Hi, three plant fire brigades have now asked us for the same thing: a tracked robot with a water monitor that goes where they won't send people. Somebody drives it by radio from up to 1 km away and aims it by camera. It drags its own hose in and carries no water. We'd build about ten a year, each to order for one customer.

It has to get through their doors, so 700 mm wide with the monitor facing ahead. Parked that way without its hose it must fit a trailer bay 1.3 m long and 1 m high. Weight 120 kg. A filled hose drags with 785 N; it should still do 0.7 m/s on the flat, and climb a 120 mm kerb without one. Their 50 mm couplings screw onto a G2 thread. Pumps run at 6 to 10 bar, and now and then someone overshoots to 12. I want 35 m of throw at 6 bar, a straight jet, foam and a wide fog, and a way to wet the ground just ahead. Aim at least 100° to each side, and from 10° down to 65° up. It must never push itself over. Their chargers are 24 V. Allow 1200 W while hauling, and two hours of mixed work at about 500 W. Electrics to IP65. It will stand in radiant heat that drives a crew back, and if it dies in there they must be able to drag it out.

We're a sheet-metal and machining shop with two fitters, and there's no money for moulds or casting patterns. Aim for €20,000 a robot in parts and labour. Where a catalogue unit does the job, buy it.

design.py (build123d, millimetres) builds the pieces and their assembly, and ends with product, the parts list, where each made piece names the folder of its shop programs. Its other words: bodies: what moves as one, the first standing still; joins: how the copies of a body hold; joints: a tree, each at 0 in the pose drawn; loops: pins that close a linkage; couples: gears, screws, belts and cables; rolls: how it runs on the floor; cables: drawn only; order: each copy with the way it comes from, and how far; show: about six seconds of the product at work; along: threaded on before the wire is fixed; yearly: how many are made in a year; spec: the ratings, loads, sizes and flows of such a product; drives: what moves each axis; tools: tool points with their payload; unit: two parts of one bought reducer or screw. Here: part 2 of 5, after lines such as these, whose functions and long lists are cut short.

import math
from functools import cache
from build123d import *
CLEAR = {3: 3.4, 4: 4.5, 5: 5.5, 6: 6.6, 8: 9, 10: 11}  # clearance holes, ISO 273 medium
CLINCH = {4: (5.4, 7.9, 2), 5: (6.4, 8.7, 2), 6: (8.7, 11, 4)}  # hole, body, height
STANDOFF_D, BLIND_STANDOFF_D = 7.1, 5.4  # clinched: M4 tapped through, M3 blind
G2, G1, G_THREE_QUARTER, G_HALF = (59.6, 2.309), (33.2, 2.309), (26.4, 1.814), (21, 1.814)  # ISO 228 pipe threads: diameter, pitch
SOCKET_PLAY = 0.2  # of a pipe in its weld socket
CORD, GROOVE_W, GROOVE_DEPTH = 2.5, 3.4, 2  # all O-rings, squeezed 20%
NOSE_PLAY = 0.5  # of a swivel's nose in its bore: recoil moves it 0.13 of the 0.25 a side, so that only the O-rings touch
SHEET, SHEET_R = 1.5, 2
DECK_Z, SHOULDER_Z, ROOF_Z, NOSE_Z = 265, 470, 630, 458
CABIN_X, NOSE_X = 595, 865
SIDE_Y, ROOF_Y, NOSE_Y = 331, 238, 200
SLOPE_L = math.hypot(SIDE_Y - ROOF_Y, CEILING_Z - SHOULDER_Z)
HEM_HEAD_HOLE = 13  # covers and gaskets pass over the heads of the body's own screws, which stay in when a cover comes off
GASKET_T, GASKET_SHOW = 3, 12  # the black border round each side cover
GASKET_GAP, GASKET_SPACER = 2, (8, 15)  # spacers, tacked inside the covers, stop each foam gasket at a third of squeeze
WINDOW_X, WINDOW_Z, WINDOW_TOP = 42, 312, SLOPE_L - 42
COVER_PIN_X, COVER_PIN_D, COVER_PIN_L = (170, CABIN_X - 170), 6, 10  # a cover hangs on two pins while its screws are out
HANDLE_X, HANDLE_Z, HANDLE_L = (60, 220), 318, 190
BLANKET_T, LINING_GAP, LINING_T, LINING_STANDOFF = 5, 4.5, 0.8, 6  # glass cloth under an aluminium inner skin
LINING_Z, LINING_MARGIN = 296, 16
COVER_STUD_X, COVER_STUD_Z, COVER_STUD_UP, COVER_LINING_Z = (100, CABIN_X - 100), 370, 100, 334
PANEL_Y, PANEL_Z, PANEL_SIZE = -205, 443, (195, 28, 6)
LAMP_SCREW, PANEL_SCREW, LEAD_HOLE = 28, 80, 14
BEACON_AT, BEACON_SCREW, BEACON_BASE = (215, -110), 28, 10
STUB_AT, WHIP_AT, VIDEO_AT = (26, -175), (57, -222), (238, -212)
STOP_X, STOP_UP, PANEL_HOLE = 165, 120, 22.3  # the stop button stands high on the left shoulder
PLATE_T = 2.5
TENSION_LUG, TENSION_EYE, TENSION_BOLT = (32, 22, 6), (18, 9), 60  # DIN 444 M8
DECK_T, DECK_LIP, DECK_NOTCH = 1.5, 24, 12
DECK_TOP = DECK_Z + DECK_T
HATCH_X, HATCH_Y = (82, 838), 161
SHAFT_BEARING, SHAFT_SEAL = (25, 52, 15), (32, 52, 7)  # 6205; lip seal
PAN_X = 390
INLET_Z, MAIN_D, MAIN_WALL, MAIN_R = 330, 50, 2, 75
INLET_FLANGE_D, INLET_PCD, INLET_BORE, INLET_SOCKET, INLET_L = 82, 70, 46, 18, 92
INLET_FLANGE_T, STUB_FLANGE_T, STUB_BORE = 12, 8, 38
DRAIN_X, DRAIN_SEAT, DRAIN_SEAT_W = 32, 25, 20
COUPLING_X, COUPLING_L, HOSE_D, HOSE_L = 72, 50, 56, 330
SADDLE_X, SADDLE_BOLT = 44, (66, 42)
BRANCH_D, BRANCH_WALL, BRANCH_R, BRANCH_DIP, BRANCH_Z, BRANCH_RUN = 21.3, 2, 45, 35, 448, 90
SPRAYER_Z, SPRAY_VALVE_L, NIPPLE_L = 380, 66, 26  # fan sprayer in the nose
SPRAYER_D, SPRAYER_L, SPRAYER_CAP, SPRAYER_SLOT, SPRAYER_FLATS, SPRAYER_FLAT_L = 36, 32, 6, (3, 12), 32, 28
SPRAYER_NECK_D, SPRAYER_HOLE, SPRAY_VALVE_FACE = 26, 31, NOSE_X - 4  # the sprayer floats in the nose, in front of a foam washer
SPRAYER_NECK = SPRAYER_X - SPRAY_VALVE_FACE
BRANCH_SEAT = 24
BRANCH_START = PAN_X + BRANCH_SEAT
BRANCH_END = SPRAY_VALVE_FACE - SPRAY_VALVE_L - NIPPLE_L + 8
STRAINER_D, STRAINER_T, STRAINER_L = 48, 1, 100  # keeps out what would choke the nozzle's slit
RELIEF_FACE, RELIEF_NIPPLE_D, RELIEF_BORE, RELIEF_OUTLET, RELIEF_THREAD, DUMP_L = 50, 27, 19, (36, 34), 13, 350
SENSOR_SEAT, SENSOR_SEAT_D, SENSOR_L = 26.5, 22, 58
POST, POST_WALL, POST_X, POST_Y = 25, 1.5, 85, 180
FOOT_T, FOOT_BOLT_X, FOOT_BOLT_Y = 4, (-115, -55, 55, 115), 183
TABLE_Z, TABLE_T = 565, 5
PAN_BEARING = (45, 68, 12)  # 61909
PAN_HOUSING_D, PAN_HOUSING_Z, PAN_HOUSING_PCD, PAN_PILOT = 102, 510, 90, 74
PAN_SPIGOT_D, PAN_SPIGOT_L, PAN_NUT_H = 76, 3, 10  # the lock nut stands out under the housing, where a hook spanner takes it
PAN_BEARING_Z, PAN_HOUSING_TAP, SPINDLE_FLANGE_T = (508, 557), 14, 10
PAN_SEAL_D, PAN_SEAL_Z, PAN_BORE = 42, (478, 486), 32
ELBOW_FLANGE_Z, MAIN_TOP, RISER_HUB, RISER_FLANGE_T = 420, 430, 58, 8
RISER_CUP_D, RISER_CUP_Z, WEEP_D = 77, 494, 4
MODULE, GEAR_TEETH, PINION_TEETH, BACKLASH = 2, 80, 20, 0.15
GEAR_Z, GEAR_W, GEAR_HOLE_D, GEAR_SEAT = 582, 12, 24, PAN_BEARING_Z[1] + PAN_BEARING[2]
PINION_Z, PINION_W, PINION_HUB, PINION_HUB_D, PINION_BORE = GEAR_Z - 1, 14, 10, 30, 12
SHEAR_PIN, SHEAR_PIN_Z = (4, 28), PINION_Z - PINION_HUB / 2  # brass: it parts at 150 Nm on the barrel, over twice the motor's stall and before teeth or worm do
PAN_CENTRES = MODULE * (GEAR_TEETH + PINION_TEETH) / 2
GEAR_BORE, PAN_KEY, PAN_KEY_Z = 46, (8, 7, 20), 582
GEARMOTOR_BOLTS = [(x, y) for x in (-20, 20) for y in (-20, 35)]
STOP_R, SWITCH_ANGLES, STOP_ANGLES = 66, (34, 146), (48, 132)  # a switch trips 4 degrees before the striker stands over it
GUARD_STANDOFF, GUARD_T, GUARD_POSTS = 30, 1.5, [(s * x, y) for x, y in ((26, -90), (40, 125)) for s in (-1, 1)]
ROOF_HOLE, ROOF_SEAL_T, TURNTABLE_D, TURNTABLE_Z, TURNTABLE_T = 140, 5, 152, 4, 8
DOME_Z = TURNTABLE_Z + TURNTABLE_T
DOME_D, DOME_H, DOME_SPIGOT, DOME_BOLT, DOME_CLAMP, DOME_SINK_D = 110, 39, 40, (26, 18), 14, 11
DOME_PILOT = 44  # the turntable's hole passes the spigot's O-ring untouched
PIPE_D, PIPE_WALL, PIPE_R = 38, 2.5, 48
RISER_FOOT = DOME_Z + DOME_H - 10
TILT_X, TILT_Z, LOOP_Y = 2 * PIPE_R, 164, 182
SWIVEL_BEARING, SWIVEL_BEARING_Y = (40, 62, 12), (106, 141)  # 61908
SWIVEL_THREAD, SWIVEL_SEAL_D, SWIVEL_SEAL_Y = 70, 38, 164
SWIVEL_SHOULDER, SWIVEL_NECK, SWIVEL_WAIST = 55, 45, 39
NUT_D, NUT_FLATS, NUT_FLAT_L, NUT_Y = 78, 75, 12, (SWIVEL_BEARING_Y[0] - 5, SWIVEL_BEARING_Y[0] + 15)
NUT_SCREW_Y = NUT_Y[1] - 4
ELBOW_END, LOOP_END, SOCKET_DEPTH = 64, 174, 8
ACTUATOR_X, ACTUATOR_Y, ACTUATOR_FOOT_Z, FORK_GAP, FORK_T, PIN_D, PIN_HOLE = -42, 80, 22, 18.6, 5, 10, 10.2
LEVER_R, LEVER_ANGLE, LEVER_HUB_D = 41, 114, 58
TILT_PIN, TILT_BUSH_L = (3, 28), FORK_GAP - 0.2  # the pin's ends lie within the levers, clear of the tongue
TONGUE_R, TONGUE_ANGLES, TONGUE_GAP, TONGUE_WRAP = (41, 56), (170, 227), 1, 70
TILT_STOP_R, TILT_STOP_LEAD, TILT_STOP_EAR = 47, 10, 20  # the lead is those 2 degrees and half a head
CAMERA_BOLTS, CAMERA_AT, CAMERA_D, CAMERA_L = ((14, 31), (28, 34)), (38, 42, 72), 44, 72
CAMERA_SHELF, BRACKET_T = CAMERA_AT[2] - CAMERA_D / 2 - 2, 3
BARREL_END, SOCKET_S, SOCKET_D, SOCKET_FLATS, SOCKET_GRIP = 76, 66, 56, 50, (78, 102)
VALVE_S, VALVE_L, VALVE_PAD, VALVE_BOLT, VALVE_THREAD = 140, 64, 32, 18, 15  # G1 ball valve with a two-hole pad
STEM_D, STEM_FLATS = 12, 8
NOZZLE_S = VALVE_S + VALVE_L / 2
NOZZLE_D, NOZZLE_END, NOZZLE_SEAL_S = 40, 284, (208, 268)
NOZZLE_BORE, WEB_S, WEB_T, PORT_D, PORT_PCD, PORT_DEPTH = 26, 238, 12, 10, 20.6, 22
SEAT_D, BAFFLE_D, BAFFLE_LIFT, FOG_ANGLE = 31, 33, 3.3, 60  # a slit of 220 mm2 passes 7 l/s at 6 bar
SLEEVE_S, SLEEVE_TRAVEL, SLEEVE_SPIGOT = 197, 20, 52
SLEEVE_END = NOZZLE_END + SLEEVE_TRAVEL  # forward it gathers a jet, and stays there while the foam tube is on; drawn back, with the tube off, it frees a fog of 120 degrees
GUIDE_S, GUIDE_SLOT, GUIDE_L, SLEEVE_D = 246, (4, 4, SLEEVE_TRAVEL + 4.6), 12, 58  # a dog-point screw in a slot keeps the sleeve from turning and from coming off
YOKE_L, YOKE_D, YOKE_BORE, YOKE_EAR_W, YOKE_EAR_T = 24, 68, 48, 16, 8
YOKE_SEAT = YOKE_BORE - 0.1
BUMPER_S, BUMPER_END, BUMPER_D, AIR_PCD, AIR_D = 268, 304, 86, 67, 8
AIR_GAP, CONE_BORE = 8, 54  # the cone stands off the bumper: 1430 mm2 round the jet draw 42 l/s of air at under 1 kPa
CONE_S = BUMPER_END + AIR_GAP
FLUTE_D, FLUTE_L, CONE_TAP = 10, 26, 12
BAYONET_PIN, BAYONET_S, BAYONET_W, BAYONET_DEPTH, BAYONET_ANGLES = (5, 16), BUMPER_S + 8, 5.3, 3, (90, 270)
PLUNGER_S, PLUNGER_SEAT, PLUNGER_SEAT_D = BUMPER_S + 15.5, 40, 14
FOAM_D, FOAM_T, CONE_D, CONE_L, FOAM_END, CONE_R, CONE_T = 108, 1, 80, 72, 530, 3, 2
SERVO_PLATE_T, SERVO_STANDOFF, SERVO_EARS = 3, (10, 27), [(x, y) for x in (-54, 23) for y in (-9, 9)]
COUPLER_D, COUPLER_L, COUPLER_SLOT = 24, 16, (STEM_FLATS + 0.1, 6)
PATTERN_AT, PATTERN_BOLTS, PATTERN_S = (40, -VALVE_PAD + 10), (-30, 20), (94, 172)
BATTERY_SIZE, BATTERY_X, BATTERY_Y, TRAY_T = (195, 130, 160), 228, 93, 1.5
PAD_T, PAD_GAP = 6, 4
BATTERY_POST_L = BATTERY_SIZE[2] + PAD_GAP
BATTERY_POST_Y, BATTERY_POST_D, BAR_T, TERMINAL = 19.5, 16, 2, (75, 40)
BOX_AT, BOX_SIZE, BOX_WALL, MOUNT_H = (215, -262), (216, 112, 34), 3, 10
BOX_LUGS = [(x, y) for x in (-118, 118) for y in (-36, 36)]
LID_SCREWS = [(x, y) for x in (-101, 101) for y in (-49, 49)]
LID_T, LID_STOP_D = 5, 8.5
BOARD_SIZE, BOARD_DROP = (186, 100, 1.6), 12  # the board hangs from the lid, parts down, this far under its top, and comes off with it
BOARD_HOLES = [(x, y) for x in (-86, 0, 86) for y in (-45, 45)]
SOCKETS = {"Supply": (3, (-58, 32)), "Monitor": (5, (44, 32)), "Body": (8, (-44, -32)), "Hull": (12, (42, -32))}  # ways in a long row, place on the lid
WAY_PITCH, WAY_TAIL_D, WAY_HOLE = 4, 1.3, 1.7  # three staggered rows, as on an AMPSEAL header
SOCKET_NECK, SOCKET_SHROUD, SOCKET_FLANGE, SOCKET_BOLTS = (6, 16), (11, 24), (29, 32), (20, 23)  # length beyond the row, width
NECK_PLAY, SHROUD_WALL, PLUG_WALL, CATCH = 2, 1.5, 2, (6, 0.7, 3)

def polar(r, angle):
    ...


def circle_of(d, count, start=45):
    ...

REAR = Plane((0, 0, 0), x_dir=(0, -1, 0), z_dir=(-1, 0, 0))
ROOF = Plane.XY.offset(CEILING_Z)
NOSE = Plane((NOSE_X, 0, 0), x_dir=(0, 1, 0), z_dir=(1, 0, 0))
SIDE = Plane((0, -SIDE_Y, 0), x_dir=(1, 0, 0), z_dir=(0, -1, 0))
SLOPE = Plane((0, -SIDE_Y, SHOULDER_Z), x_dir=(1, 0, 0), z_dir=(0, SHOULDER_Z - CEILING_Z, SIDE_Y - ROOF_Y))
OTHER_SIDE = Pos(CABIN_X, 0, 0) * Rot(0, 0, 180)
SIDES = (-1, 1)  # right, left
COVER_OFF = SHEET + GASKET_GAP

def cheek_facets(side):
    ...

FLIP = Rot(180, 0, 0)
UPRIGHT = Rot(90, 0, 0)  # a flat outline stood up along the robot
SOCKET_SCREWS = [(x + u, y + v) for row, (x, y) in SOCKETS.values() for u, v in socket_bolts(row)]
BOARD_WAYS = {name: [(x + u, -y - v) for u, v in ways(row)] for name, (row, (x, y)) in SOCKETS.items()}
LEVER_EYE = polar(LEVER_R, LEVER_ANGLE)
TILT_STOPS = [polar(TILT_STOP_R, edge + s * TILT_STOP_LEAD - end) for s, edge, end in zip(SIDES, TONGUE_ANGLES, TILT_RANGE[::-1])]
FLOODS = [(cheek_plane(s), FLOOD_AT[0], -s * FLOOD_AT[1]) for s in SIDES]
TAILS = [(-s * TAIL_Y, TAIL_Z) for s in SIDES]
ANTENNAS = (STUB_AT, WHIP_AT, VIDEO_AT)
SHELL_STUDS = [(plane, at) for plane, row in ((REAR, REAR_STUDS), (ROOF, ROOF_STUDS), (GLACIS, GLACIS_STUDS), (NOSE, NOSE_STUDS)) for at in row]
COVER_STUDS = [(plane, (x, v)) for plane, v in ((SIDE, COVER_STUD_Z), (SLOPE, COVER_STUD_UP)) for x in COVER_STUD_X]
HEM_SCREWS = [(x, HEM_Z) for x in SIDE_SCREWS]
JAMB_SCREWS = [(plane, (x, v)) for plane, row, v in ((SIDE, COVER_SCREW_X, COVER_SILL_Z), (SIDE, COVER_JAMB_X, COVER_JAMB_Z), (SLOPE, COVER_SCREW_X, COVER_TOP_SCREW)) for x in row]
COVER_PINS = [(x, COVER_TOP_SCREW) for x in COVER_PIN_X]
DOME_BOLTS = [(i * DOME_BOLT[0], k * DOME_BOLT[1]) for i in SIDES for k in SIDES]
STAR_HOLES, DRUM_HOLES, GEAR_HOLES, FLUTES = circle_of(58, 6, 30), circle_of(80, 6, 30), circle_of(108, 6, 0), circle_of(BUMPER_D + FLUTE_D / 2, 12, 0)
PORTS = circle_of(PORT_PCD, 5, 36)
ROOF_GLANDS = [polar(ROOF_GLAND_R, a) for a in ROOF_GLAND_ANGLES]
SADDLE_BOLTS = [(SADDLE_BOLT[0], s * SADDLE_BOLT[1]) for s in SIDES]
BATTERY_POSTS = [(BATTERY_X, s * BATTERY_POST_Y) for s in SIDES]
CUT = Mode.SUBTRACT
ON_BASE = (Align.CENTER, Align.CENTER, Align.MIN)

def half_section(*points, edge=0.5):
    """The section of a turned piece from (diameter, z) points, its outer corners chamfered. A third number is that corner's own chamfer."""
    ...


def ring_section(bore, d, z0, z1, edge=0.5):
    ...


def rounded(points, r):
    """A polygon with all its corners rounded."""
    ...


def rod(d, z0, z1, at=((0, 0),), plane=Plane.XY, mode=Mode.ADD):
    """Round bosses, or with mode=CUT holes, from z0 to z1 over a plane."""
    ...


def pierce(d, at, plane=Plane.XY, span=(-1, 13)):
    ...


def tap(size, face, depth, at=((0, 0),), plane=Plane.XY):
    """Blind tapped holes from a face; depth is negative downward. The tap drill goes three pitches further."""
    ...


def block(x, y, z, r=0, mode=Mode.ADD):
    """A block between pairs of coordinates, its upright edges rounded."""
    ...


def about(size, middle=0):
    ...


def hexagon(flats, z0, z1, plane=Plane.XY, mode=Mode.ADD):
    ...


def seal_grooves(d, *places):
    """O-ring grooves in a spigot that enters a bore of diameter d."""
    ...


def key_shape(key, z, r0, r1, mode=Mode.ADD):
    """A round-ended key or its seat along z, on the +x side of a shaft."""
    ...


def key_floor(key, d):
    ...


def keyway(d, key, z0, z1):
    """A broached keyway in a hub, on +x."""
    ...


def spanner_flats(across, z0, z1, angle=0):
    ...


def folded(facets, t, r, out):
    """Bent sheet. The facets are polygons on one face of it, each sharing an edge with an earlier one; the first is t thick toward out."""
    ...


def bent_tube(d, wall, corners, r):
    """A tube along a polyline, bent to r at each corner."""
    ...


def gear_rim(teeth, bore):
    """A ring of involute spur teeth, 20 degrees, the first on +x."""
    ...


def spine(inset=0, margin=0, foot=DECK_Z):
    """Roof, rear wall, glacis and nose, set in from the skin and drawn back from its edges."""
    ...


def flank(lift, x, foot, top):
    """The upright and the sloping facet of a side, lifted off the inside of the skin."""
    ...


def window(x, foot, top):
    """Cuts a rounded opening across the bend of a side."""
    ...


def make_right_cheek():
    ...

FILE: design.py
def make_left_cheek():
    with BuildPart() as cheek:
        add(mirror(make_right_cheek(), Plane.XZ, mode=Mode.PRIVATE))
    return cheek.part


def make_cover_gasket():
    with BuildPart() as gasket:
        add(folded(flank(SHEET, 0, DECK_Z, SLOPE_L), GASKET_T, SHEET_R + SHEET, (0, -1, 0)))
        window(WINDOW_X, WINDOW_Z, WINDOW_TOP)
        pierce(HEM_HEAD_HOLE, HEM_SCREWS, SIDE)
        for plane, at in JAMB_SCREWS:
            pierce(GASKET_SPACER[1] + 3, [at], plane)
        pierce(COVER_PIN_D + 1, COVER_PINS, SLOPE)
    return gasket.part


def make_right_cover():
    with BuildPart() as cover:
        add(folded(flank(COVER_OFF, GASKET_SHOW, DECK_Z + 4, SLOPE_L - GASKET_SHOW), SHEET, SHEET_R + COVER_OFF, (0, -1, 0)))
        pierce(CLEAR[4], [(x, HANDLE_Z) for x in HANDLE_X], SIDE)
        pierce(HEM_HEAD_HOLE, HEM_SCREWS, SIDE)
        for plane, at in JAMB_SCREWS:
            pierce(CLEAR[6] + 1, [at], plane)
        for plane, at in COVER_STUDS:
            pierce(BLIND_STANDOFF_D, [at], plane)
        pierce(COVER_PIN_D + 1, COVER_PINS, SLOPE)
    return cover.part


def make_left_cover():
    with BuildPart() as cover:
        add(mirror(make_right_cover(), Plane.XZ, mode=Mode.PRIVATE))
        pierce(PANEL_HOLE, [(CABIN_X - STOP_X, STOP_UP)], Plane(OTHER_SIDE * SLOPE.location))
    return cover.part


def shell_lining(inset, t, r, stud_hole):
    """A layer inside the shell, cut away round each fitting. The inlet and the sprayer get arches, so that the shell can be lowered over them."""
    with BuildPart() as layer:
        add(folded(spine(inset, LINING_MARGIN, LINING_Z), t, r, (0, 0, 1)))
        pierce(ROOF_HOLE + 10, [(PAN_X, 0)], ROOF, (-8, 1))
        for plane, at, length, width, angle in (
                (ROOF, BEACON_AT, 2 * BEACON_SCREW, 24, 0), *((ROOF, (x, y - 30), 60, 26, 90) for x, y in ANTENNAS[1:]), (ROOF, STUB_AT, 1, 22, 90),
                (REAR, (0, INLET_Z - 30), 60, INLET_FLANGE_D + 10, 90), (NOSE, (0, SPRAYER_Z - 50), 100, 50, 90),
                (REAR, (-PANEL_Y, PANEL_Z), 2 * PANEL_SCREW, 24, 0), *((REAR, at, 2 * LAMP_SCREW, 24, 90) for at in TAILS)):
            with BuildSketch(plane.offset(-8)):
                with Locations(at):
                    SlotCenterToCenter(length, width, rotation=angle)
            extrude(amount=9, mode=CUT)
        for plane, at in SHELL_STUDS:
            pierce(stud_hole, [at], plane, (-8, 1))
    return layer.part


def make_shell_blanket():
    return shell_lining(BLANKET_T, BLANKET_T, BLANKET_T + 1, BLIND_STANDOFF_D + 1)


def make_shell_lining():
    return shell_lining(LINING_GAP + LINING_T, LINING_T, BLANKET_T + 1, CLEAR[3] + 0.5)


def cover_lining(inset, t, stud_hole):
    """The same on both sides; on the left its notch takes the stop button."""
    with BuildPart() as layer:
        add(folded(flank(COVER_OFF - inset, WINDOW_X + 6, COVER_LINING_Z, WINDOW_TOP - 8), t, BLANKET_T + 1, (0, -1, 0)))
        for plane, at in COVER_STUDS:
            pierce(stud_hole, [at], plane, (-8, 8))
        with BuildSketch(SLOPE):
            with Locations((CABIN_X - STOP_X, STOP_UP + 15)):
                SlotCenterToCenter(30, 42, rotation=90)
        extrude(amount=8, both=True, mode=CUT)
    return layer.part


def make_cover_blanket():
    return cover_lining(BLANKET_T, BLANKET_T, BLIND_STANDOFF_D + 1)


def make_cover_lining():
    return cover_lining(LINING_GAP + LINING_T, LINING_T, CLEAR[3] + 0.5)


def make_cheek_blanket():
    """Lines the upper cheek, notched round the floodlight's screws."""
    plane, u, v = FLOODS[0]
    with BuildPart() as pad:
        with BuildSketch():
            add(rounded([plane.to_local_coords(p) for p in cheek_facets(-1)[1]], 1))
            offset(amount=-10, kind=Kind.INTERSECTION)
            with Locations((u, v + 10)):
                RectangleRounded(2 * LAMP_SCREW + 24, 44, 6, mode=CUT)
        extrude(amount=BLANKET_T / 2, both=True)
    return pad.part


def make_jowl_blanket():
    """Lines the lower cheek."""
    length = math.hypot(NOSE_X - CABIN_X, SIDE_Y - NOSE_Y)
    outline = [(10, LINING_Z - DECK_Z), (length - 14, LINING_Z - DECK_Z), (length - 14, NOSE_Z - DECK_Z - 8), (10, SHOULDER_Z - DECK_Z - 8)]
    with BuildPart() as pad:
        extrude(rounded(outline, 5), BLANKET_T / 2, both=True)
    return pad.part


def make_roof_seal():
    """A greased felt ring that the turntable squeezes by a fifth."""
    with BuildPart() as seal:
        rod(TURNTABLE_D + 4, 0, ROOF_SEAL_T)
        pierce(ROOF_HOLE + 2, [(0, 0)])
    return seal.part


def make_sprayer_gasket():
    with BuildPart() as gasket:
        rod(SPRAYER_D + 6, 0, GASKET_T)
        pierce(SPRAYER_NECK_D - 1, [(0, 0)])
    return gasket.part


# ---------------------------------------------------------------- Waterway in the hull

MAIN_LINE = [(INLET_SOCKET, 0, INLET_Z), (PAN_X, 0, INLET_Z), (PAN_X, 0, MAIN_TOP)]
BRANCH_FOOT = BRANCH_START + BRANCH_RUN + (BRANCH_Z - SPRAYER_Z) / math.tan(math.radians(BRANCH_DIP))
BRANCH_LINE = [(BRANCH_START, 0, BRANCH_Z), (BRANCH_START + BRANCH_RUN, 0, BRANCH_Z), (BRANCH_FOOT, 0, SPRAYER_Z), (BRANCH_END, 0, SPRAYER_Z)]


def make_main_pipe():
    with BuildPart() as pipe:
        bent_tube(MAIN_D, MAIN_WALL, MAIN_LINE, MAIN_R)
    return pipe.part


def make_inlet_flange():
    socket = MAIN_D + SOCKET_PLAY
    with BuildPart() as flange:
        revolve(half_section((INLET_BORE, 0, 1), (INLET_FLANGE_D, 0, 1.5), (INLET_FLANGE_D, -INLET_FLANGE_T), (56, -INLET_FLANGE_T), (56, -INLET_SOCKET - 12), (socket, -INLET_SOCKET - 12),
                             (socket, -INLET_SOCKET), (INLET_BORE, -INLET_SOCKET)), Axis.Z)
        pierce(6, circle_of(INLET_PCD, 4), span=(-INLET_FLANGE_T, 0))
    return flange.part


def make_inlet_stub():
    spigot, neck, bore = INLET_BORE - 0.08, 54, STUB_BORE
    with BuildPart() as stub:
        revolve(half_section((bore, -16), (spigot, -16, 1), (spigot, SHEET), (INLET_FLANGE_D, SHEET), (INLET_FLANGE_D, SHEET + STUB_FLANGE_T), (neck, SHEET + STUB_FLANGE_T),
                             (neck, COUPLING_X), (G2[0], COUPLING_X, 1.5), (G2[0], INLET_L, 1.5), (STRAINER_D + 0.4, INLET_L, 0),
                             (STRAINER_D + 0.4, INLET_L - STRAINER_T), (bore, INLET_L - STRAINER_T, 1)), Axis.Z)
        seal_grooves(INLET_BORE, -9)
        pierce(CLEAR[6], circle_of(INLET_PCD, 4))
        block((-neck, -DRAIN_SEAT), about(40), about(DRAIN_SEAT_W, DRAIN_X), mode=CUT)  # seat of the drain cock
        pierce(10, [(0, DRAIN_X)], Plane.YZ, (-neck, -bore / 2 + 2))
    return stub.part


def make_pipe_saddle():
    x, half, top = SADDLE_X, SADDLE_BOLT[1] + 14, INLET_Z - 8
    heel = [(x, -half, DECK_TOP), (x, half, DECK_TOP)]
    with BuildPart() as saddle:
        add(folded([heel + [(x, half, DECK_TOP + 20), (x, 34, top), (x, -34, top), (x, -half, DECK_TOP + 20)], heel + [(HATCH_X[0] - 2, half, DECK_TOP), (HATCH_X[0] - 2, -half, DECK_TOP)]],
                   PLATE_T, 3, (1, 0, 0)))
        pierce(MAIN_D + 0.1, [(0, INLET_Z)], Plane.YZ.offset(x))
        pierce(CLEAR[6] + 1, SADDLE_BOLTS, Plane.XY.offset(DECK_TOP))
    return saddle.part


def make_riser_flange():
    """Its cup covers the pan lock nut and weeps what passes the O-rings. The hub has the sprayer's branch ahead, the relief valve on the left and the pressure sensor on the right."""
    face, hub, socket = PAN_HOUSING_Z, RISER_HUB, MAIN_D + SOCKET_PLAY
    back, step, cup = face - RISER_FLANGE_T, face - PAN_SPIGOT_L - 0.5, PAN_BEARING[1]
    port, left, right = [(0, BRANCH_Z)], Plane.YZ.rotated((0, 0, 90)), Plane.XZ
    with BuildPart() as flange:
        revolve(half_section((socket, ELBOW_FLANGE_Z), (hub, ELBOW_FLANGE_Z), (hub, RISER_CUP_Z - 5), (RISER_CUP_D, RISER_CUP_Z - 5), (RISER_CUP_D, back), (PAN_HOUSING_D, back), (PAN_HOUSING_D, face),
                             (PAN_SPIGOT_D, face), (PAN_SPIGOT_D, step), (cup, step), (cup, RISER_CUP_Z), (PAN_SEAL_D, RISER_CUP_Z, 1), (PAN_SEAL_D, MAIN_TOP, 1), (socket, MAIN_TOP)), Axis.Z)
        rod(CLEAR[6], back, face, circle_of(PAN_HOUSING_PCD, 4), mode=CUT)
        for plane, d, bore in ((Plane.YZ, BRANCH_D, BRANCH_D - 2 * BRANCH_WALL), (left, RELIEF_NIPPLE_D, RELIEF_BORE)):
            pierce(d + SOCKET_PLAY, port, plane, (BRANCH_SEAT, hub))
            pierce(bore, port, plane, (0, hub))
        pierce(SENSOR_SEAT_D, port, right, (SENSOR_SEAT, hub))
        pierce(10, port, right, (0, hub))
        pierce(WEEP_D, [(0, RISER_CUP_Z + WEEP_D / 2 + 0.5)], Plane.YZ, (0, RISER_CUP_D))
    return flange.part


def make_relief_nipple():
    d, face = G_THREE_QUARTER[0], RELIEF_FACE
    with BuildPart() as nipple:
        revolve(half_section((RELIEF_BORE, BRANCH_SEAT), (RELIEF_NIPPLE_D, BRANCH_SEAT), (RELIEF_NIPPLE_D, face - 6), (32, face - 6), (32, face), (23.5, face), (23.5, face + 3.5, 0), (d, face + 3.5, 1),
                             (d, face + RELIEF_THREAD, 1), (RELIEF_BORE, face + RELIEF_THREAD)), Axis.Z)
    return nipple.part


def make_branch_pipe():
    with BuildPart() as pipe:
        bent_tube(BRANCH_D, BRANCH_WALL, BRANCH_LINE, BRANCH_R)
    return pipe.part


def make_branch_nipple():
    socket = BRANCH_D + SOCKET_PLAY
    with BuildPart() as nipple:
        revolve(half_section((socket, -NIPPLE_L), (27, -NIPPLE_L), (27, 0), (18, 0), (18, 3.5, 0), (G_HALF[0], 3.5, 1), (G_HALF[0], 13, 1), (13, 13), (13, 8 - NIPPLE_L), (socket, 8 - NIPPLE_L)), Axis.Z)
    return nipple.part


def make_fan_sprayer():
    """A blind nozzle with a level slot, which throws a flat fan ahead of the tracks."""
    with BuildPart() as sprayer:
        revolve(half_section((13, -SPRAYER_NECK - 13, 0), (G_HALF[0], -SPRAYER_NECK - 13, 1), (G_HALF[0], -SPRAYER_NECK - 3.5, 0), (18, -SPRAYER_NECK - 3.5), (18, -SPRAYER_NECK),
                             (SPRAYER_NECK_D, -SPRAYER_NECK), (SPRAYER_NECK_D, 0), (SPRAYER_D, 0), (SPRAYER_D, SPRAYER_L, 4), (0, SPRAYER_L),
                             (0, SPRAYER_L - SPRAYER_CAP), (13, SPRAYER_L - SPRAYER_CAP)), Axis.Z)
        block(about(SPRAYER_SLOT[0]), about(2 * SPRAYER_D), (SPRAYER_L - SPRAYER_SLOT[1], SPRAYER_L), mode=CUT)
        spanner_flats(SPRAYER_FLATS, SPRAYER_L - SPRAYER_FLAT_L, SPRAYER_L)
    return sprayer.part


# ---------------------------------------------------------------- Pedestal and pan swivel

def square_tube(length, start, end):
    """Along z from 0, each end square or mitred about y."""
    with BuildPart() as tube:
        with BuildSketch(Plane.XY.offset(-POST)):
            RectangleRounded(POST, POST, 2 * POST_WALL)
            RectangleRounded(POST - 2 * POST_WALL, POST - 2 * POST_WALL, POST_WALL, mode=CUT)
        extrude(amount=length + 2 * POST)
        split(bisect_by=Plane((0, 0, 0), z_dir=(-math.tan(math.radians(start)), 0, 1)), keep=Keep.TOP)
        split(bisect_by=Plane((0, 0, length), z_dir=(-math.tan(math.radians(end)), 0, 1)), keep=Keep.BOTTOM)
    return tube.part


POST_L = TABLE_Z - POST / 2 - DECK_TOP - FOOT_T


def make_pedestal_post():
    return square_tube(POST_L, 0, 45)


def make_pedestal_beam():
    return square_tube(2 * POST_Y, -45, 45)


def make_pedestal_foot():
    with BuildPart() as foot:
        block(about(2 * FOOT_BOLT_X[-1] + 26), about(38), (0, FOOT_T), 4)
        pierce(CLEAR[6] + 1, [(x, FOOT_BOLT_Y - POST_Y) for x in FOOT_BOLT_X])
        pierce(8, [(s * POST_X, 0) for s in SIDES])  # vents the posts
    return foot.part


def make_pedestal_table():
    half = POST_X + 4
    with BuildPart() as table:
        extrude(rounded([(-half, -62), (-32, -100), (32, -100), (half, -62), (half, 80), (34, 150), (-34, 150), (-half, 80)], 8), TABLE_T)
        pierce(PAN_PILOT + 0.3, [(0, 0)])
        pierce(CLEAR[6], circle_of(PAN_HOUSING_PCD, 4, 0))
        pierce(22.3, [(0, PAN_CENTRES)])
        pierce(CLEAR[5], [(x, PAN_CENTRES + y) for x, y in GEARMOTOR_BOLTS])
        pierce(8, [polar(STOP_R, a) for a in SWITCH_ANGLES + STOP_ANGLES])
        pierce(CLEAR[4], GUARD_POSTS)
    return table.part


def make_gear_guard():
    """Keeps the monitor's cables out of the pan gears; its hole passes over the spindle's flange."""
    half = [(45, -104), (100, -55), (100, 55), (52, 138)]
    with BuildPart() as guard:
        extrude(rounded(half + [(-x, y) for x, y in half[::-1]], 20), GUARD_T)
        pierce(82, [(0, 0)])
        pierce(STANDOFF_D, GUARD_POSTS)
    return guard.part


def make_pan_housing():
    bore, width = PAN_BEARING[1] - 0.02, PAN_BEARING[2]
    low, high = PAN_BEARING_Z[0] + width, PAN_BEARING_Z[1]
    spigot, mouth = PAN_SPIGOT_D - 0.05, PAN_HOUSING_Z - PAN_SPIGOT_L
    with BuildPart() as housing:
        revolve(half_section((bore, mouth), (spigot, mouth), (spigot, PAN_HOUSING_Z), (PAN_HOUSING_D, PAN_HOUSING_Z), (PAN_HOUSING_D, TABLE_Z), (PAN_PILOT, TABLE_Z), (PAN_PILOT, high + width),
                             (bore, high + width), (bore, high), (61, high), (61, low), (bore, low)), Axis.Z)
        tap(6, TABLE_Z, -PAN_HOUSING_TAP, circle_of(PAN_HOUSING_PCD, 4, 0))
        tap(6, PAN_HOUSING_Z, PAN_HOUSING_TAP, circle_of(PAN_HOUSING_PCD, 4))
    return housing.part


def make_pan_spindle():
    nose, journal, shoulder, top = PAN_SEAL_D - NOSE_PLAY, PAN_BEARING[0] - 0.02, GEAR_Z + GEAR_W, ROOF_Z + TURNTABLE_Z
    foot, thread, seat = PAN_SEAL_Z[0] - 6, PAN_BEARING_Z[0] - 12, GEAR_BORE - 0.06
    with BuildPart() as spindle:
        revolve(half_section((PAN_BORE, foot, 1), (nose, foot, 1), (nose, thread), (journal, thread, 1), (journal, GEAR_SEAT), (seat, GEAR_SEAT + 1.5), (seat, shoulder),
                             (52, shoulder), (52, top - SPINDLE_FLANGE_T), (78, top - SPINDLE_FLANGE_T), (78, top), (DOME_SPIGOT, top, 1), (DOME_SPIGOT, top - 18), (PAN_BORE, top - 18)), Axis.Z)
        seal_grooves(PAN_SEAL_D, *PAN_SEAL_Z)
        rod(6, top - SPINDLE_FLANGE_T, top, DOME_BOLTS, mode=CUT)
        key_shape(PAN_KEY, PAN_KEY_Z, key_floor(PAN_KEY, GEAR_BORE), 24, CUT)
    return spindle.part


def make_pan_spacer():
    with BuildPart() as spacer:
        revolve(ring_section(PAN_BEARING[0] + 0.2, 52, PAN_BEARING_Z[0] + PAN_BEARING[2], PAN_BEARING_Z[1]), Axis.Z)
    return spacer.part


def make_pan_gear():
    bore, rim, seat, top = GEAR_BORE, 146, GEAR_SEAT, GEAR_Z + GEAR_W
    with BuildPart() as gear:
        revolve(half_section((bore, seat), (52, seat), (52, seat + 2), (64, seat + 2), (64, GEAR_Z), (rim, GEAR_Z, 0), (rim, top, 0), (bore, top)), Axis.Z)
        keyway(bore, PAN_KEY, seat, top)
        rod(GEAR_HOLE_D, GEAR_Z, top, GEAR_HOLES, mode=CUT)
        rod(8, GEAR_Z, top, [(0, -STOP_R)], mode=CUT)  # takes the striker
        extrude(Pos(0, 0, GEAR_Z) * gear_rim(GEAR_TEETH, rim), GEAR_W, dir=(0, 0, 1))
    return gear.part


def make_pan_pinion():
    foot, top = PINION_Z - PINION_HUB, PINION_Z + PINION_W
    with BuildPart() as pinion:
        revolve(half_section((PINION_BORE, foot), (PINION_HUB_D, foot), (PINION_HUB_D, top, 0), (PINION_BORE, top)), Axis.Z)
        pierce(SHEAR_PIN[0], [(0, SHEAR_PIN_Z)], Plane.YZ, about(PINION_HUB_D))
        extrude(Pos(0, 0, PINION_Z) * gear_rim(PINION_TEETH, PINION_HUB_D), PINION_W, dir=(0, 0, 1))
    return pinion.part


# ---------------------------------------------------------------- Monitor

def make_turntable():
    with BuildPart() as plate:
        with BuildSketch():
            Circle(TURNTABLE_D / 2)
            with Locations((ACTUATOR_X, ACTUATOR_Y - 15)):
                RectangleRounded(48, 70, 8)
        extrude(amount=TURNTABLE_T)
        pierce(DOME_PILOT + 0.3, [(0, 0)])
        pierce(CLEAR[6], DOME_BOLTS)
        pierce(8, ROOF_GLANDS)
    return plate.part


def make_actuator_lug():
    height = ACTUATOR_FOOT_Z - DOME_Z
    with BuildPart() as lug:
        with BuildSketch():
            with BuildLine():
                Polyline(polar(11, 160), (-17, -height), (17, -height), polar(11, 20))
                ThreePointArc(polar(11, 20), (0, 11), polar(11, 160))
            make_face()
        extrude(amount=FORK_T / 2, both=True)
        pierce(PIN_HOLE, [(0, 0)], span=about(FORK_T))
    return lug.part


def make_dome():
    spigot, bore, socket, collar = DOME_SPIGOT - 0.08, 30, PIPE_D + SOCKET_PLAY, 45
    depth, floor = TURNTABLE_T + 16, RISER_FOOT - DOME_Z
    with BuildPart() as dome:
        revolve(half_section((bore, -depth), (spigot, -depth, 1), (spigot, 1 - TURNTABLE_T), (DOME_PILOT, 1 - TURNTABLE_T, 1), (DOME_PILOT, 0), (DOME_D, 0),
                             (DOME_D, DOME_H, 0), (socket, DOME_H), (socket, floor), (bore, floor)), Axis.Z)
        with BuildSketch(Plane.XZ):
            with BuildLine():
                RadiusArc((DOME_D / 2, 6), (collar / 2, DOME_H - 4), -44)
                Polyline((collar / 2, DOME_H - 4), (collar / 2, DOME_H), (DOME_D / 2, DOME_H), (DOME_D / 2, 6))
            make_face()
        revolve(axis=Axis.Z, mode=CUT)
        seal_grooves(DOME_SPIGOT, 7 - depth)
        rod(CLEAR[6], 0, DOME_H, DOME_BOLTS, mode=CUT)
        rod(DOME_SINK_D, DOME_CLAMP, DOME_H, DOME_BOLTS, mode=CUT)
    return dome.part


LOOP_LINE = [(0, 0, RISER_FOOT), (0, 0, TILT_Z), (0, LOOP_Y + PIPE_R, TILT_Z), (TILT_X, LOOP_Y + PIPE_R, TILT_Z), (TILT_X, LOOP_END, TILT_Z)]
ELBOW_LINE = [(0, ELBOW_END, 0), (0, 0, 0), (BARREL_END, 0, 0)]


def make_monitor_loop():
    with BuildPart() as pipe:
        bent_tube(PIPE_D, PIPE_WALL, LOOP_LINE, PIPE_R)
    return pipe.part


def make_barrel_elbow():
    with BuildPart() as pipe:
        bent_tube(PIPE_D, PIPE_WALL, ELBOW_LINE, PIPE_R)
    return pipe.part


def make_tilt_housing():
    bore, width = SWIVEL_BEARING[1:]
    mouth, step, end, socket = SWIVEL_BEARING_Y[0] + 0.5, SWIVEL_BEARING_Y[1] + width, LOOP_END + SOCKET_DEPTH, PIPE_D + SOCKET_PLAY
    with BuildPart() as housing:
        revolve(half_section((bore, mouth), (SWIVEL_THREAD, mouth, 1), (SWIVEL_THREAD, step + 8, 4), (46, step + 8), (46, end), (socket, end), (socket, LOOP_END), (34, LOOP_END),
                             (34, LOOP_END - 3), (SWIVEL_SEAL_D, LOOP_END - 3), (SWIVEL_SEAL_D, step + 4, 1), (SWIVEL_SHOULDER, step + 4), (SWIVEL_SHOULDER, step), (bore, step)), Axis.Z)
    return housing.part


def make_tilt_spindle():
    """Its neck carries both levers, so that the pressure weld lies in the open, far from the journals; the waist clears the actuator's rod."""
    journal, nose, socket = SWIVEL_BEARING[0] - 0.02, SWIVEL_SEAL_D - NOSE_PLAY, PIPE_D + SOCKET_PLAY
    start, step, end = ELBOW_END - SOCKET_DEPTH, SWIVEL_BEARING_Y[1] + SWIVEL_BEARING[2], LOOP_END - 4
    with BuildPart() as spindle:
        revolve(half_section((socket, start), (SWIVEL_NECK, start), (SWIVEL_NECK, SWIVEL_BEARING_Y[0]), (journal, SWIVEL_BEARING_Y[0]), (journal, step + 3.5), (nose, step + 3.5), (nose, end, 1),
                             (30, end), (30, ELBOW_END, 1), (socket, ELBOW_END)), Axis.Z)
        revolve(ring_section(SWIVEL_WAIST, SWIVEL_NECK + 1, *about(FORK_GAP - 4, ACTUATOR_Y), edge=0), Axis.Z, mode=CUT)
        revolve(ring_section(38, 42, step, step + 1.6, edge=0), Axis.Z, mode=CUT)  # groove of the retaining ring
        seal_grooves(SWIVEL_SEAL_D, SWIVEL_SEAL_Y)
    return spindle.part


def make_tilt_spacer():
    with BuildPart() as spacer:
        revolve(ring_section(SWIVEL_SHOULDER + 1, SWIVEL_BEARING[1] - 0.2, SWIVEL_BEARING_Y[0] + SWIVEL_BEARING[2], SWIVEL_BEARING_Y[1], edge=0.3), Axis.Z)
    return spacer.part


def make_union_nut():
    face = SWIVEL_BEARING_Y[0]
    with BuildPart() as nut:
        revolve(half_section((SWIVEL_SHOULDER, NUT_Y[0]), (NUT_D, NUT_Y[0], 1), (NUT_D, NUT_Y[1], 1), (SWIVEL_THREAD, NUT_Y[1]), (SWIVEL_THREAD, face + 4, 0), (SWIVEL_THREAD + 0.6, face + 4),
                             (SWIVEL_THREAD + 0.6, face), (SWIVEL_SHOULDER, face)), Axis.Z)
        spanner_flats(NUT_FLATS, NUT_Y[0], NUT_Y[0] + NUT_FLAT_L)
        pierce(4, [(0, NUT_SCREW_Y)], Plane.XZ, (0, NUT_D))  # for the set screw that locks it
    return nut.part

def make_tilt_lever():
    """The ear of the lower stop, which takes a person leaning on the barrel, has a gusset tangent to the hub."""
    heel = (LEVER_HUB_D - TILT_STOP_EAR) / 2
    gusset = (Vector(TILT_STOPS[1]) * heel / TILT_STOP_R).rotate(Axis.Z, math.degrees(math.acos(heel / TILT_STOP_R)))
    with BuildPart() as lever:
        with BuildSketch():
            Circle(LEVER_HUB_D / 2)
            for root, tip, width in (((0, 0), LEVER_EYE, 22), ((0, 0), CAMERA_BOLTS[1], 16), ((0, 0), CAMERA_BOLTS[0], 18),
                                     *((root, at, TILT_STOP_EAR) for at, brace in zip(TILT_STOPS, (LEVER_EYE, gusset)) for root in ((0, 0), brace))):
                SlotCenterPoint((Vector(root) + Vector(tip)) / 2, tip, width)
            Circle(SWIVEL_NECK / 2 + 0.1, mode=CUT)
        extrude(amount=FORK_T / 2, both=True)
        pierce(TILT_PIN[0], [LEVER_EYE], span=about(FORK_T))
        pierce(8, TILT_STOPS, span=about(FORK_T))
        pierce(4, CAMERA_BOLTS, span=about(FORK_T))
    return lever.part


def make_tilt_bush():
    with BuildPart() as bush:
        revolve(half_section((TILT_PIN[0], -TILT_BUSH_L / 2, 0), (PIN_D - 0.05, -TILT_BUSH_L / 2), (PIN_D - 0.05, TILT_BUSH_L / 2), (TILT_PIN[0], TILT_BUSH_L / 2, 0)), Axis.Z)
    return bush.part


def make_stop_tongue():
    """Saddles the loop's leg and reaches toward the tilt axis, which is its origin."""
    (inner, outer), (upper, lower), leg = TONGUE_R, TONGUE_ANGLES, Vector(-TILT_X, 0)
    seat = PIPE_D / 2 + SOCKET_PLAY / 2
    horns = [[leg + Vector(polar(r, s * TONGUE_WRAP)) for r in (seat, seat + FORK_T)] for s in SIDES]
    with BuildPart() as tongue:
        with BuildSketch():
            with BuildLine():
                ThreePointArc(polar(inner, upper), polar(inner, 180), polar(inner, lower))
                Polyline(polar(inner, lower), polar(outer, lower), *horns[0][::-1])
                ThreePointArc(horns[0][0], leg + Vector(seat, 0), horns[1][0])
                Polyline(*horns[1], polar(outer, upper), polar(inner, upper))
            make_face()
        extrude(amount=FORK_T / 2, both=True)
    return tongue.part


def make_clevis_pin():
    grip = FORK_GAP + 2 * FORK_T + 0.3
    with BuildPart() as pin:
        revolve(half_section((0, 2.5), (14, 2.5), (14, 0), (PIN_D - 0.05, 0), (PIN_D - 0.05, -grip - 3.5), (0, -grip - 3.5)), Axis.Z)
        revolve(ring_section(8, PIN_D + 1, -grip - 1.05, -grip, edge=0), Axis.Z, mode=CUT)  # DIN 6799 groove
    return pin.part


LEVER_FACE = ACTUATOR_Y - FORK_GAP / 2 - FORK_T


def make_camera_bracket():
    x, y, _ = CAMERA_AT
    top = [(x - 17, LEVER_FACE, CAMERA_SHELF), (x + 17, LEVER_FACE, CAMERA_SHELF)]
    web = top + [(p[0], LEVER_FACE, p[1]) for p in ((x + 17, CAMERA_SHELF - 10), (32, 26), (7, 26), (7, 37), (x - 17, CAMERA_SHELF - 8))]
    with BuildPart() as bracket:
        add(folded([web, top + [(x + 17, y - 10, CAMERA_SHELF), (x - 17, y - 10, CAMERA_SHELF)]], BRACKET_T, BRACKET_T, (0, -1, 0)))
        pierce(CLEAR[4], CAMERA_BOLTS, Plane.XZ.offset(-LEVER_FACE))
        pierce(CLEAR[4], [(x + s * 9, y) for s in SIDES], Plane.XY.offset(CAMERA_SHELF - BRACKET_T))
    return bracket.part


def make_barrel_socket():
    face, socket, bore = VALVE_S - VALVE_L / 2, PIPE_D + SOCKET_PLAY, 25
    with BuildPart() as part:
        revolve(half_section((socket, SOCKET_S), (45, SOCKET_S), (45, SOCKET_GRIP[0]), (SOCKET_D, SOCKET_GRIP[0], 2), (SOCKET_D, SOCKET_GRIP[1], 2), (44, SOCKET_GRIP[1]), (44, face), (29.5, face),
                             (29.5, face + 4, 0), (G1[0], face + 4, 1), (G1[0], face + VALVE_THREAD - 1, 1.2), (bore, face + VALVE_THREAD - 1), (bore, face - 8), (34, BARREL_END + 6), (34, BARREL_END),
                             (socket, BARREL_END)), Axis.Z)
        spanner_flats(SOCKET_FLATS, *SOCKET_GRIP, angle=90)
    return part.part


def make_servo_plate():
    x0, x1, edge = SERVO_EARS[0][0] - 8, SERVO_EARS[-1][0] + 8, PATTERN_AT[0] + 10
    with BuildPart() as plate:
        extrude(rounded([(PATTERN_BOLTS[0] - 10, edge), (x0, 17), (x0, -17), (-14, -26), (14, -26), (x1, -17), (x1, edge)], 4), SERVO_PLATE_T)
        pierce(STEM_D + 2, [(0, 0)])
        pierce(CLEAR[5], [(0, s * VALVE_BOLT) for s in SIDES])
        pierce(CLEAR[4], SERVO_EARS + [(x, PATTERN_AT[0]) for x in PATTERN_BOLTS])
    return plate.part


def make_servo_standoff():
    d, length = SERVO_STANDOFF
    with BuildPart() as post:
        revolve(half_section((0, 0), (d, 0), (d, length), (0, length), edge=0.3), Axis.Z)
        tap(4, 0, 9)
        tap(4, length, -9)
    return post.part


def make_stem_coupler():
    """An Oldham disc: one slot takes the flats of the valve's stem, the other, across it, the servo's horn."""
    width, depth = COUPLER_SLOT
    with BuildPart() as coupler:
        revolve(half_section((0, 0), (COUPLER_D, 0), (COUPLER_D, COUPLER_L), (0, COUPLER_L)), Axis.Z)
        block(about(2 * COUPLER_D), about(width), (COUPLER_L - depth, COUPLER_L), mode=CUT)
        block(about(width), about(2 * COUPLER_D), (0, depth), mode=CUT)
    return coupler.part


def make_nozzle_body():
    """Bored from both ends; the web between the bores carries the baffle and has five ports."""
    start, land, face = NOZZLE_S - VALVE_THREAD + 1, NOZZLE_D - 0.1, WEB_S + WEB_T
    with BuildPart() as body:
        revolve(half_section((NOZZLE_BORE, start, 0), (G1[0], start, 1.2), (G1[0], NOZZLE_S - 4, 0), (30, NOZZLE_S - 4), (30, NOZZLE_S), (land, NOZZLE_S), (land, NOZZLE_END, 1),
                             (SEAT_D, NOZZLE_END, 0), (SEAT_D, face), (0, face), (0, WEB_S), (NOZZLE_BORE, WEB_S)), Axis.Z)
        seal_grooves(NOZZLE_D, *NOZZLE_SEAL_S)
        pierce(PORT_D, PORTS, span=(face - PORT_DEPTH, face))
        with Locations(*[Pos(*at, face - PORT_DEPTH) * FLIP for at in PORTS]):
            Cone(PORT_D / 2, 0, 0.3 * PORT_D, align=ON_BASE, mode=CUT)  # the drill's point
        pierce(CLEAR[5], [(0, 0)], span=(WEB_S, face))
        key_shape(GUIDE_SLOT, GUIDE_S - SLEEVE_TRAVEL / 2, key_floor(GUIDE_SLOT, NOZZLE_D), NOZZLE_D, CUT)
    return body.part


def make_baffle():
    root, rim, stem = WEB_S + WEB_T, NOZZLE_END + BAFFLE_LIFT, 10
    neck = rim - (BAFFLE_D - stem) / 2 / math.tan(math.radians(FOG_ANGLE))
    with BuildPart() as baffle:
        revolve(half_section((0, root), (stem, root), (stem, neck), (BAFFLE_D, rim), (BAFFLE_D, rim + 4), (0, rim + 4)), Axis.Z)
        tap(5, root, 10)
    return baffle.part


BAYONET_FLOOR = SLEEVE_SPIGOT / 2 - BAYONET_DEPTH
BAYONET_TIP = BAYONET_FLOOR + 0.3  # of pins and plunger
BAYONET_SLOT = (BAYONET_W, BAYONET_DEPTH, 2 * (SLEEVE_END - BAYONET_S) + BAYONET_W)  # about the sleeve's mouth


def make_pattern_sleeve():
    seat, collar, spigot = YOKE_SEAT, SLEEVE_S + YOKE_L, SLEEVE_SPIGOT - 0.1
    with BuildPart() as sleeve:
        revolve(half_section((NOZZLE_D, SLEEVE_S, 1), (seat, SLEEVE_S), (seat, collar), (54, collar), (54, collar + 18), (SLEEVE_D, collar + 18), (SLEEVE_D, BUMPER_S), (spigot, BUMPER_S),
                             (spigot, SLEEVE_END, 1), (NOZZLE_D, SLEEVE_END, 2)), Axis.Z)
        revolve(ring_section(2 * BAYONET_FLOOR, SLEEVE_D, *about(BAYONET_W, BAYONET_S), edge=0), Axis.Z, mode=CUT)
        for s in SIDES:
            key_shape(BAYONET_SLOT, SLEEVE_END, s * BAYONET_FLOOR, s * SLEEVE_D, CUT)
        pierce(6, [(0, GUIDE_S)], Plane.YZ, (0, SLEEVE_D))
    return sleeve.part


YOKE_EAR = (-PATTERN_AT[1], PATTERN_AT[0])
YOKE_SCREWS = (180, 300)


def make_sleeve_yoke():
    with BuildPart() as yoke:
        with BuildSketch():
            Circle(YOKE_D / 2)
        extrude(amount=YOKE_L)
        with BuildSketch():
            SlotCenterPoint((YOKE_EAR[0] / 2, YOKE_EAR[1] / 2), YOKE_EAR, YOKE_EAR_W)
            Circle(YOKE_D / 2)
            fillet(vertices().filter_by(lambda v: abs(Vector(v).length - YOKE_D / 2) < 1e-3 and (Vector(v) - Vector(YOKE_EAR)).length < 20), 11)
        extrude(amount=YOKE_EAR_T)
        pierce(YOKE_BORE, [(0, 0)], span=(0, YOKE_L))
        pierce(CLEAR[4], [YOKE_EAR])
        for angle in YOKE_SCREWS:
            pierce(5, [(0, YOKE_L / 2)], Plane.YZ.rotated((0, 0, angle)), (0, YOKE_D))
    return yoke.part


AIR_HOLES = [p for k, p in enumerate(circle_of(AIR_PCD, 12, 0)) if k % 3]
CONE_SCREWS = circle_of(AIR_PCD - 2, 4, 0)


def make_nozzle_bumper():
    with BuildPart() as bumper:
        revolve(ring_section(SLEEVE_SPIGOT, BUMPER_D, BUMPER_S, BUMPER_END, edge=1), Axis.Z)
        rod(AIR_D, BUMPER_S, BUMPER_END, AIR_HOLES, mode=CUT)  # draw air into the foam
        rod(FLUTE_D, BUMPER_S, BUMPER_S + FLUTE_L, FLUTES, mode=CUT)
        tap(4, BUMPER_END, -CONE_TAP, CONE_SCREWS)
        for angle in BAYONET_ANGLES:
            pierce(BAYONET_PIN[0], [(0, BAYONET_S)], Plane.YZ.rotated((0, 0, angle)), (0, BUMPER_D))
        pierce(PLUNGER_SEAT_D, [(0, PLUNGER_S)], Plane.YZ, (PLUNGER_SEAT, BUMPER_D))
        pierce(8, [(0, PLUNGER_S)], Plane.YZ, (0, BUMPER_D))
    return bumper.part


def cone_line():
    """The inside of the foam cone."""
    rim = FOAM_D / 2 - FOAM_T - CONE_T
    with BuildLine(mode=Mode.PRIVATE) as line:
        FilletPolyline((CONE_BORE / 2, CONE_T), (CONE_D / 2, CONE_T), (rim, CONE_L - 2), (rim, CONE_L + 8), radius=CONE_R)
    return line.wire()


def make_foam_cone():
    """Spun over a mandrel; its rim lies inside the foam tube."""
    with BuildPart() as cone:
        with BuildSketch(Plane.XZ):
            with BuildLine():
                add(cone_line())
                offset(amount=CONE_T, side=Side.RIGHT)
            make_face()
        revolve(axis=Axis.Z)
        pierce(AIR_D, AIR_HOLES, span=(-1, CONE_T + 0.5))
        pierce(CLEAR[4], CONE_SCREWS, span=(-1, CONE_T + 0.5))
    return cone.part


def make_foam_tube():
    with BuildPart() as tube:
        revolve(ring_section(FOAM_D - 2 * FOAM_T, FOAM_D, CONE_S + CONE_L, FOAM_END, edge=0), Axis.Z)
    return tube.part


# ---------------------------------------------------------------- Battery mount and control box

def make_battery_tray():
    x, y = BATTERY_SIZE[0] / 2 + TRAY_T + 0.5, BATTERY_Y + BATTERY_SIZE[1] / 2 + TRAY_T + 0.5
    plan = [Vector(i * x, k * y) for i, k in ((-1, -1), (1, -1), (1, 1), (-1, 1))]
    hinges = [(a + (b - a).normalized() * DECK_NOTCH, b - (b - a).normalized() * DECK_NOTCH) for a, b in zip(plan, plan[1:] + plan[:1])]
    lip = Vector(0, 0, 20)
    with BuildPart() as tray:
        add(folded([[p for hinge in hinges for p in hinge], *([a, b, b + lip, a + lip] for a, b in hinges)], TRAY_T, 1.5, lip))
        pierce(CLEAR[8], [(0, y) for _, y in BATTERY_POSTS])
    return tray.part


def make_battery_post():
    with BuildPart() as post:
        revolve(half_section((0, 0), (BATTERY_POST_D, 0), (BATTERY_POST_D, BATTERY_POST_L), (0, BATTERY_POST_L)), Axis.Z)
        tap(8, 0, 20)
        tap(8, BATTERY_POST_L, -20)
    return post.part


def make_battery_bar():
    line, half = [(-22, 16), (-22, 0), (22, 0), (22, 16)], BATTERY_Y + 50
    left, web, right = ([(a[0], -half, a[1]), (b[0], -half, b[1]), (b[0], half, b[1]), (a[0], half, a[1])] for a, b in zip(line, line[1:]))
    with BuildPart() as bar:
        add(folded([web, left, right], BAR_T, 2, (0, 0, 1)))
        pierce(CLEAR[8], [(0, y) for _, y in BATTERY_POSTS])
    return bar.part


def make_battery_pad():
    """Foam under the bar, squeezed by a third; it presses a pack down with three times its weight."""
    with BuildPart() as pad:
        block(about(36), about(100), (0, PAD_T), 3)
    return pad.part


def box_room(z0, z1):
    """The inside of the control box, with a boss left in each corner."""
    length, width, _ = BOX_SIZE
    with BuildSketch(Plane.XY.offset(z0), mode=Mode.PRIVATE) as room:
        Rectangle(length - 2 * BOX_WALL - 2, width - 2 * BOX_WALL - 2)
        with Locations(*LID_SCREWS):
            RectangleRounded(13, 13, 5, mode=CUT)
        with Locations(*[(x * 1.04, y * 1.08) for x, y in LID_SCREWS]):
            Rectangle(12, 12, mode=CUT)
    extrude(room.sketch, z1 - z0, mode=CUT)


def make_control_box():
    length, width, height = BOX_SIZE
    with BuildPart() as box:
        block(about(length), about(width), (0, height), 6)
        with BuildSketch():
            with Locations(*[(x - math.copysign(6, x), y) for x, y in BOX_LUGS]):
                SlotOverall(28, 16)
        extrude(amount=5)
        box_room(BOX_WALL, height)
        rod(LID_STOP_D, height, height + GASKET_GAP, LID_SCREWS)  # the lid seats on these
        pierce(5, LID_SCREWS, span=(height + GASKET_GAP - 11, height + GASKET_GAP))
        pierce(CLEAR[4], BOX_LUGS)
    return box.part


def make_lid_gasket():
    with BuildPart() as gasket:
        block(about(BOX_SIZE[0]), about(BOX_SIZE[1]), (0, GASKET_T), 6)
        box_room(0, GASKET_T)
        pierce(LID_STOP_D, LID_SCREWS)
    return gasket.part


def socket_block(row, size, z, grow=0, r=3, at=(0, 0), mode=Mode.ADD):
    """A block round the ways of a socket, grown by so much across."""
    block(about(WAY_PITCH * row + size[0] + grow, at[0]), about(size[1] + grow, at[1]), z, r + grow / 2, mode)


def make_box_lid():
    with BuildPart() as lid:
        block(about(BOX_SIZE[0]), about(BOX_SIZE[1]), (0, LID_T), 6)
        pierce(CLEAR[4], LID_SCREWS)
        pierce(BLIND_STANDOFF_D, BOARD_HOLES)
        pierce(3, SOCKET_SCREWS)
        for row, at in SOCKETS.values():
            socket_block(row, SOCKET_NECK, (0, LID_T), NECK_PLAY, at=at, mode=CUT)
    return lid.part


def make_controller_board():
    with BuildPart() as board:
        block(about(BOARD_SIZE[0]), about(BOARD_SIZE[1]), (0, BOARD_SIZE[2]))
        pierce(3.2, BOARD_HOLES)
        pierce(WAY_HOLE, [at for row in BOARD_WAYS.values() for at in row])
    return board.part


# ---------------------------------------------------------------- Bought: standard parts

@cache
def screw(kind, d, length):
    """ISO 4762 cap, ISO 7380 button or ISO 4017 hexagon screw; the head bears on z = 0."""
    with BuildPart() as part:
        revolve(half_section((0, -length), (d, -length, 0.1 * d), (d, 0, 0), (0, 0)), Axis.Z)
        key = {3: 2.5, 4: 3, 5: 4, 6: 5, 8: 6, 10: 8}[d]
        if kind == "cap":
            revolve(half_section((0, 0), ({3: 5.5, 4: 7, 5: 8.5, 6: 10, 8: 13, 10: 16}[d], 0, 0), ({3: 5.5, 4: 7, 5: 8.5, 6: 10, 8: 13, 10: 16}[d], d, 0.1 * d), (0, d)), Axis.Z)
            hexagon(key, 0.45 * d, d, mode=CUT)
        elif kind == "button":
            head = {3: 5.7, 4: 7.6, 6: 10.5, 10: 17.5}[d]
            revolve(half_section((0, 0), (head, 0, 0), (head, 0.08 * d), (0.9 * head, 0.22 * d), (0.68 * head, 0.42 * d), (0.42 * head, 0.55 * d), (0, 0.55 * d)), Axis.Z)
            hexagon(0.6 * d, 0.2 * d, d, mode=CUT)
        else:
            hexagon({8: 13, 10: 16}[d], 0, {8: 5.3, 10: 6.4}[d])
    return part.part


@cache
def set_screw(d, length):
    with BuildPart() as part:
        revolve(half_section((0, -length), (d, -length, 0.12 * d), (d, 0, 0), (0, 0)), Axis.Z)
        hexagon(d / 2, -2.3, 0, mode=CUT)
    return part.part


@cache
def nut(d, flats, height):
    with BuildPart() as part:
        hexagon(flats, 0, height)
        pierce(d, [(0, 0)])
    return part.part


@cache
def ring(bore, d, height, edge=0):
    with BuildPart() as part:
        revolve(ring_section(bore, d, 0, height, edge), Axis.Z)
    return part.part


@cache
def insert(d, length):
    with BuildPart() as part:
        revolve(ring_section(d, d + 1, -length, 0, 0), Axis.Z)
    return part.part


def inner_ring(bearing):
    bore, d, width = bearing
    return ring(bore, bore + 0.32 * (d - bore), width, 0.3)


def outer_ring(bearing):
    bore, d, width = bearing
    return ring(bore + 0.32 * (d - bore) + 0.5, d, width, 0.3)


@cache
def clinch_nut(d):
    hole, body, height = CLINCH[d]
    with BuildPart() as part:
        revolve(half_section((d, -0.9), (hole, -0.9), (hole, 0), (body, 0), (body, height), (d, height), edge=0), Axis.Z)
    return part.part


@cache
def o_ring(d):
    """For a bore of diameter d."""
    with BuildPart() as part:
        Torus(d / 2 - GROOVE_DEPTH + CORD / 2, CORD / 2)
    return part.part


@cache
def parallel_key(key):
    with BuildPart() as part:
        key_shape((key[0] - 0.02, key[1], key[2] - 0.2), 0, 0, key[1])
    return part.part


@cache
def open_clip(bore, d, t, gap):
    with BuildPart() as part:
        revolve(ring_section(bore, d, 0, t, 0), Axis.Z)
        block((0, d), about(gap), (0, t), mode=CUT)
    return part.part


def make_lip_seal():
    bore, d, width = SHAFT_SEAL
    with BuildPart() as part:
        revolve(half_section((bore - 0.4, 2), (bore + 5, 1), (bore + 5, width - 2), (d - 4, width - 2), (d - 4, 0), (d, 0), (d, width), (bore + 2, width), edge=0), Axis.Z)
    return part.part


def make_pan_lock_nut():
    with BuildPart() as part:
        revolve(half_section((45, 0), (65, 0), (65, 7), (52, PAN_NUT_H), (45, PAN_NUT_H)), Axis.Z)
        with PolarLocations(32.5, 4):
            Box(5, 6, 30, mode=CUT)
    return part.part


def make_eye_bolt():
    with BuildPart() as part:
        rod(10, -17, 0)
        rod(25, 0, 8)
        with Locations(Pos(0, 0, 23) * UPRIGHT):
            Torus(17.5, 5)
    return part.part


def make_tension_screw():
    d, width = TENSION_EYE
    with BuildPart() as part:
        revolve(half_section((0, -TENSION_BOLT), (8, -TENSION_BOLT, 0.8), (8, 0, 0), (0, 0)), Axis.Z)
        rod(d, *about(width), plane=Plane.XZ)
        pierce(8.1, [(0, 0)], Plane.XZ, about(width))
    return part.part


def make_index_plunger():
    """Its hexagon bears on z = 0; the knob pulls the pin back against its spring."""
    with BuildPart() as part:
        revolve(half_section((0, BAYONET_TIP - PLUNGER_SEAT), (BAYONET_PIN[0], BAYONET_TIP - PLUNGER_SEAT), (BAYONET_PIN[0], -12), (8, -12), (8, 8), (16, 12), (16, 18, 1), (0, 18)), Axis.Z)
        hexagon(10, 0, 6)
    return part.part
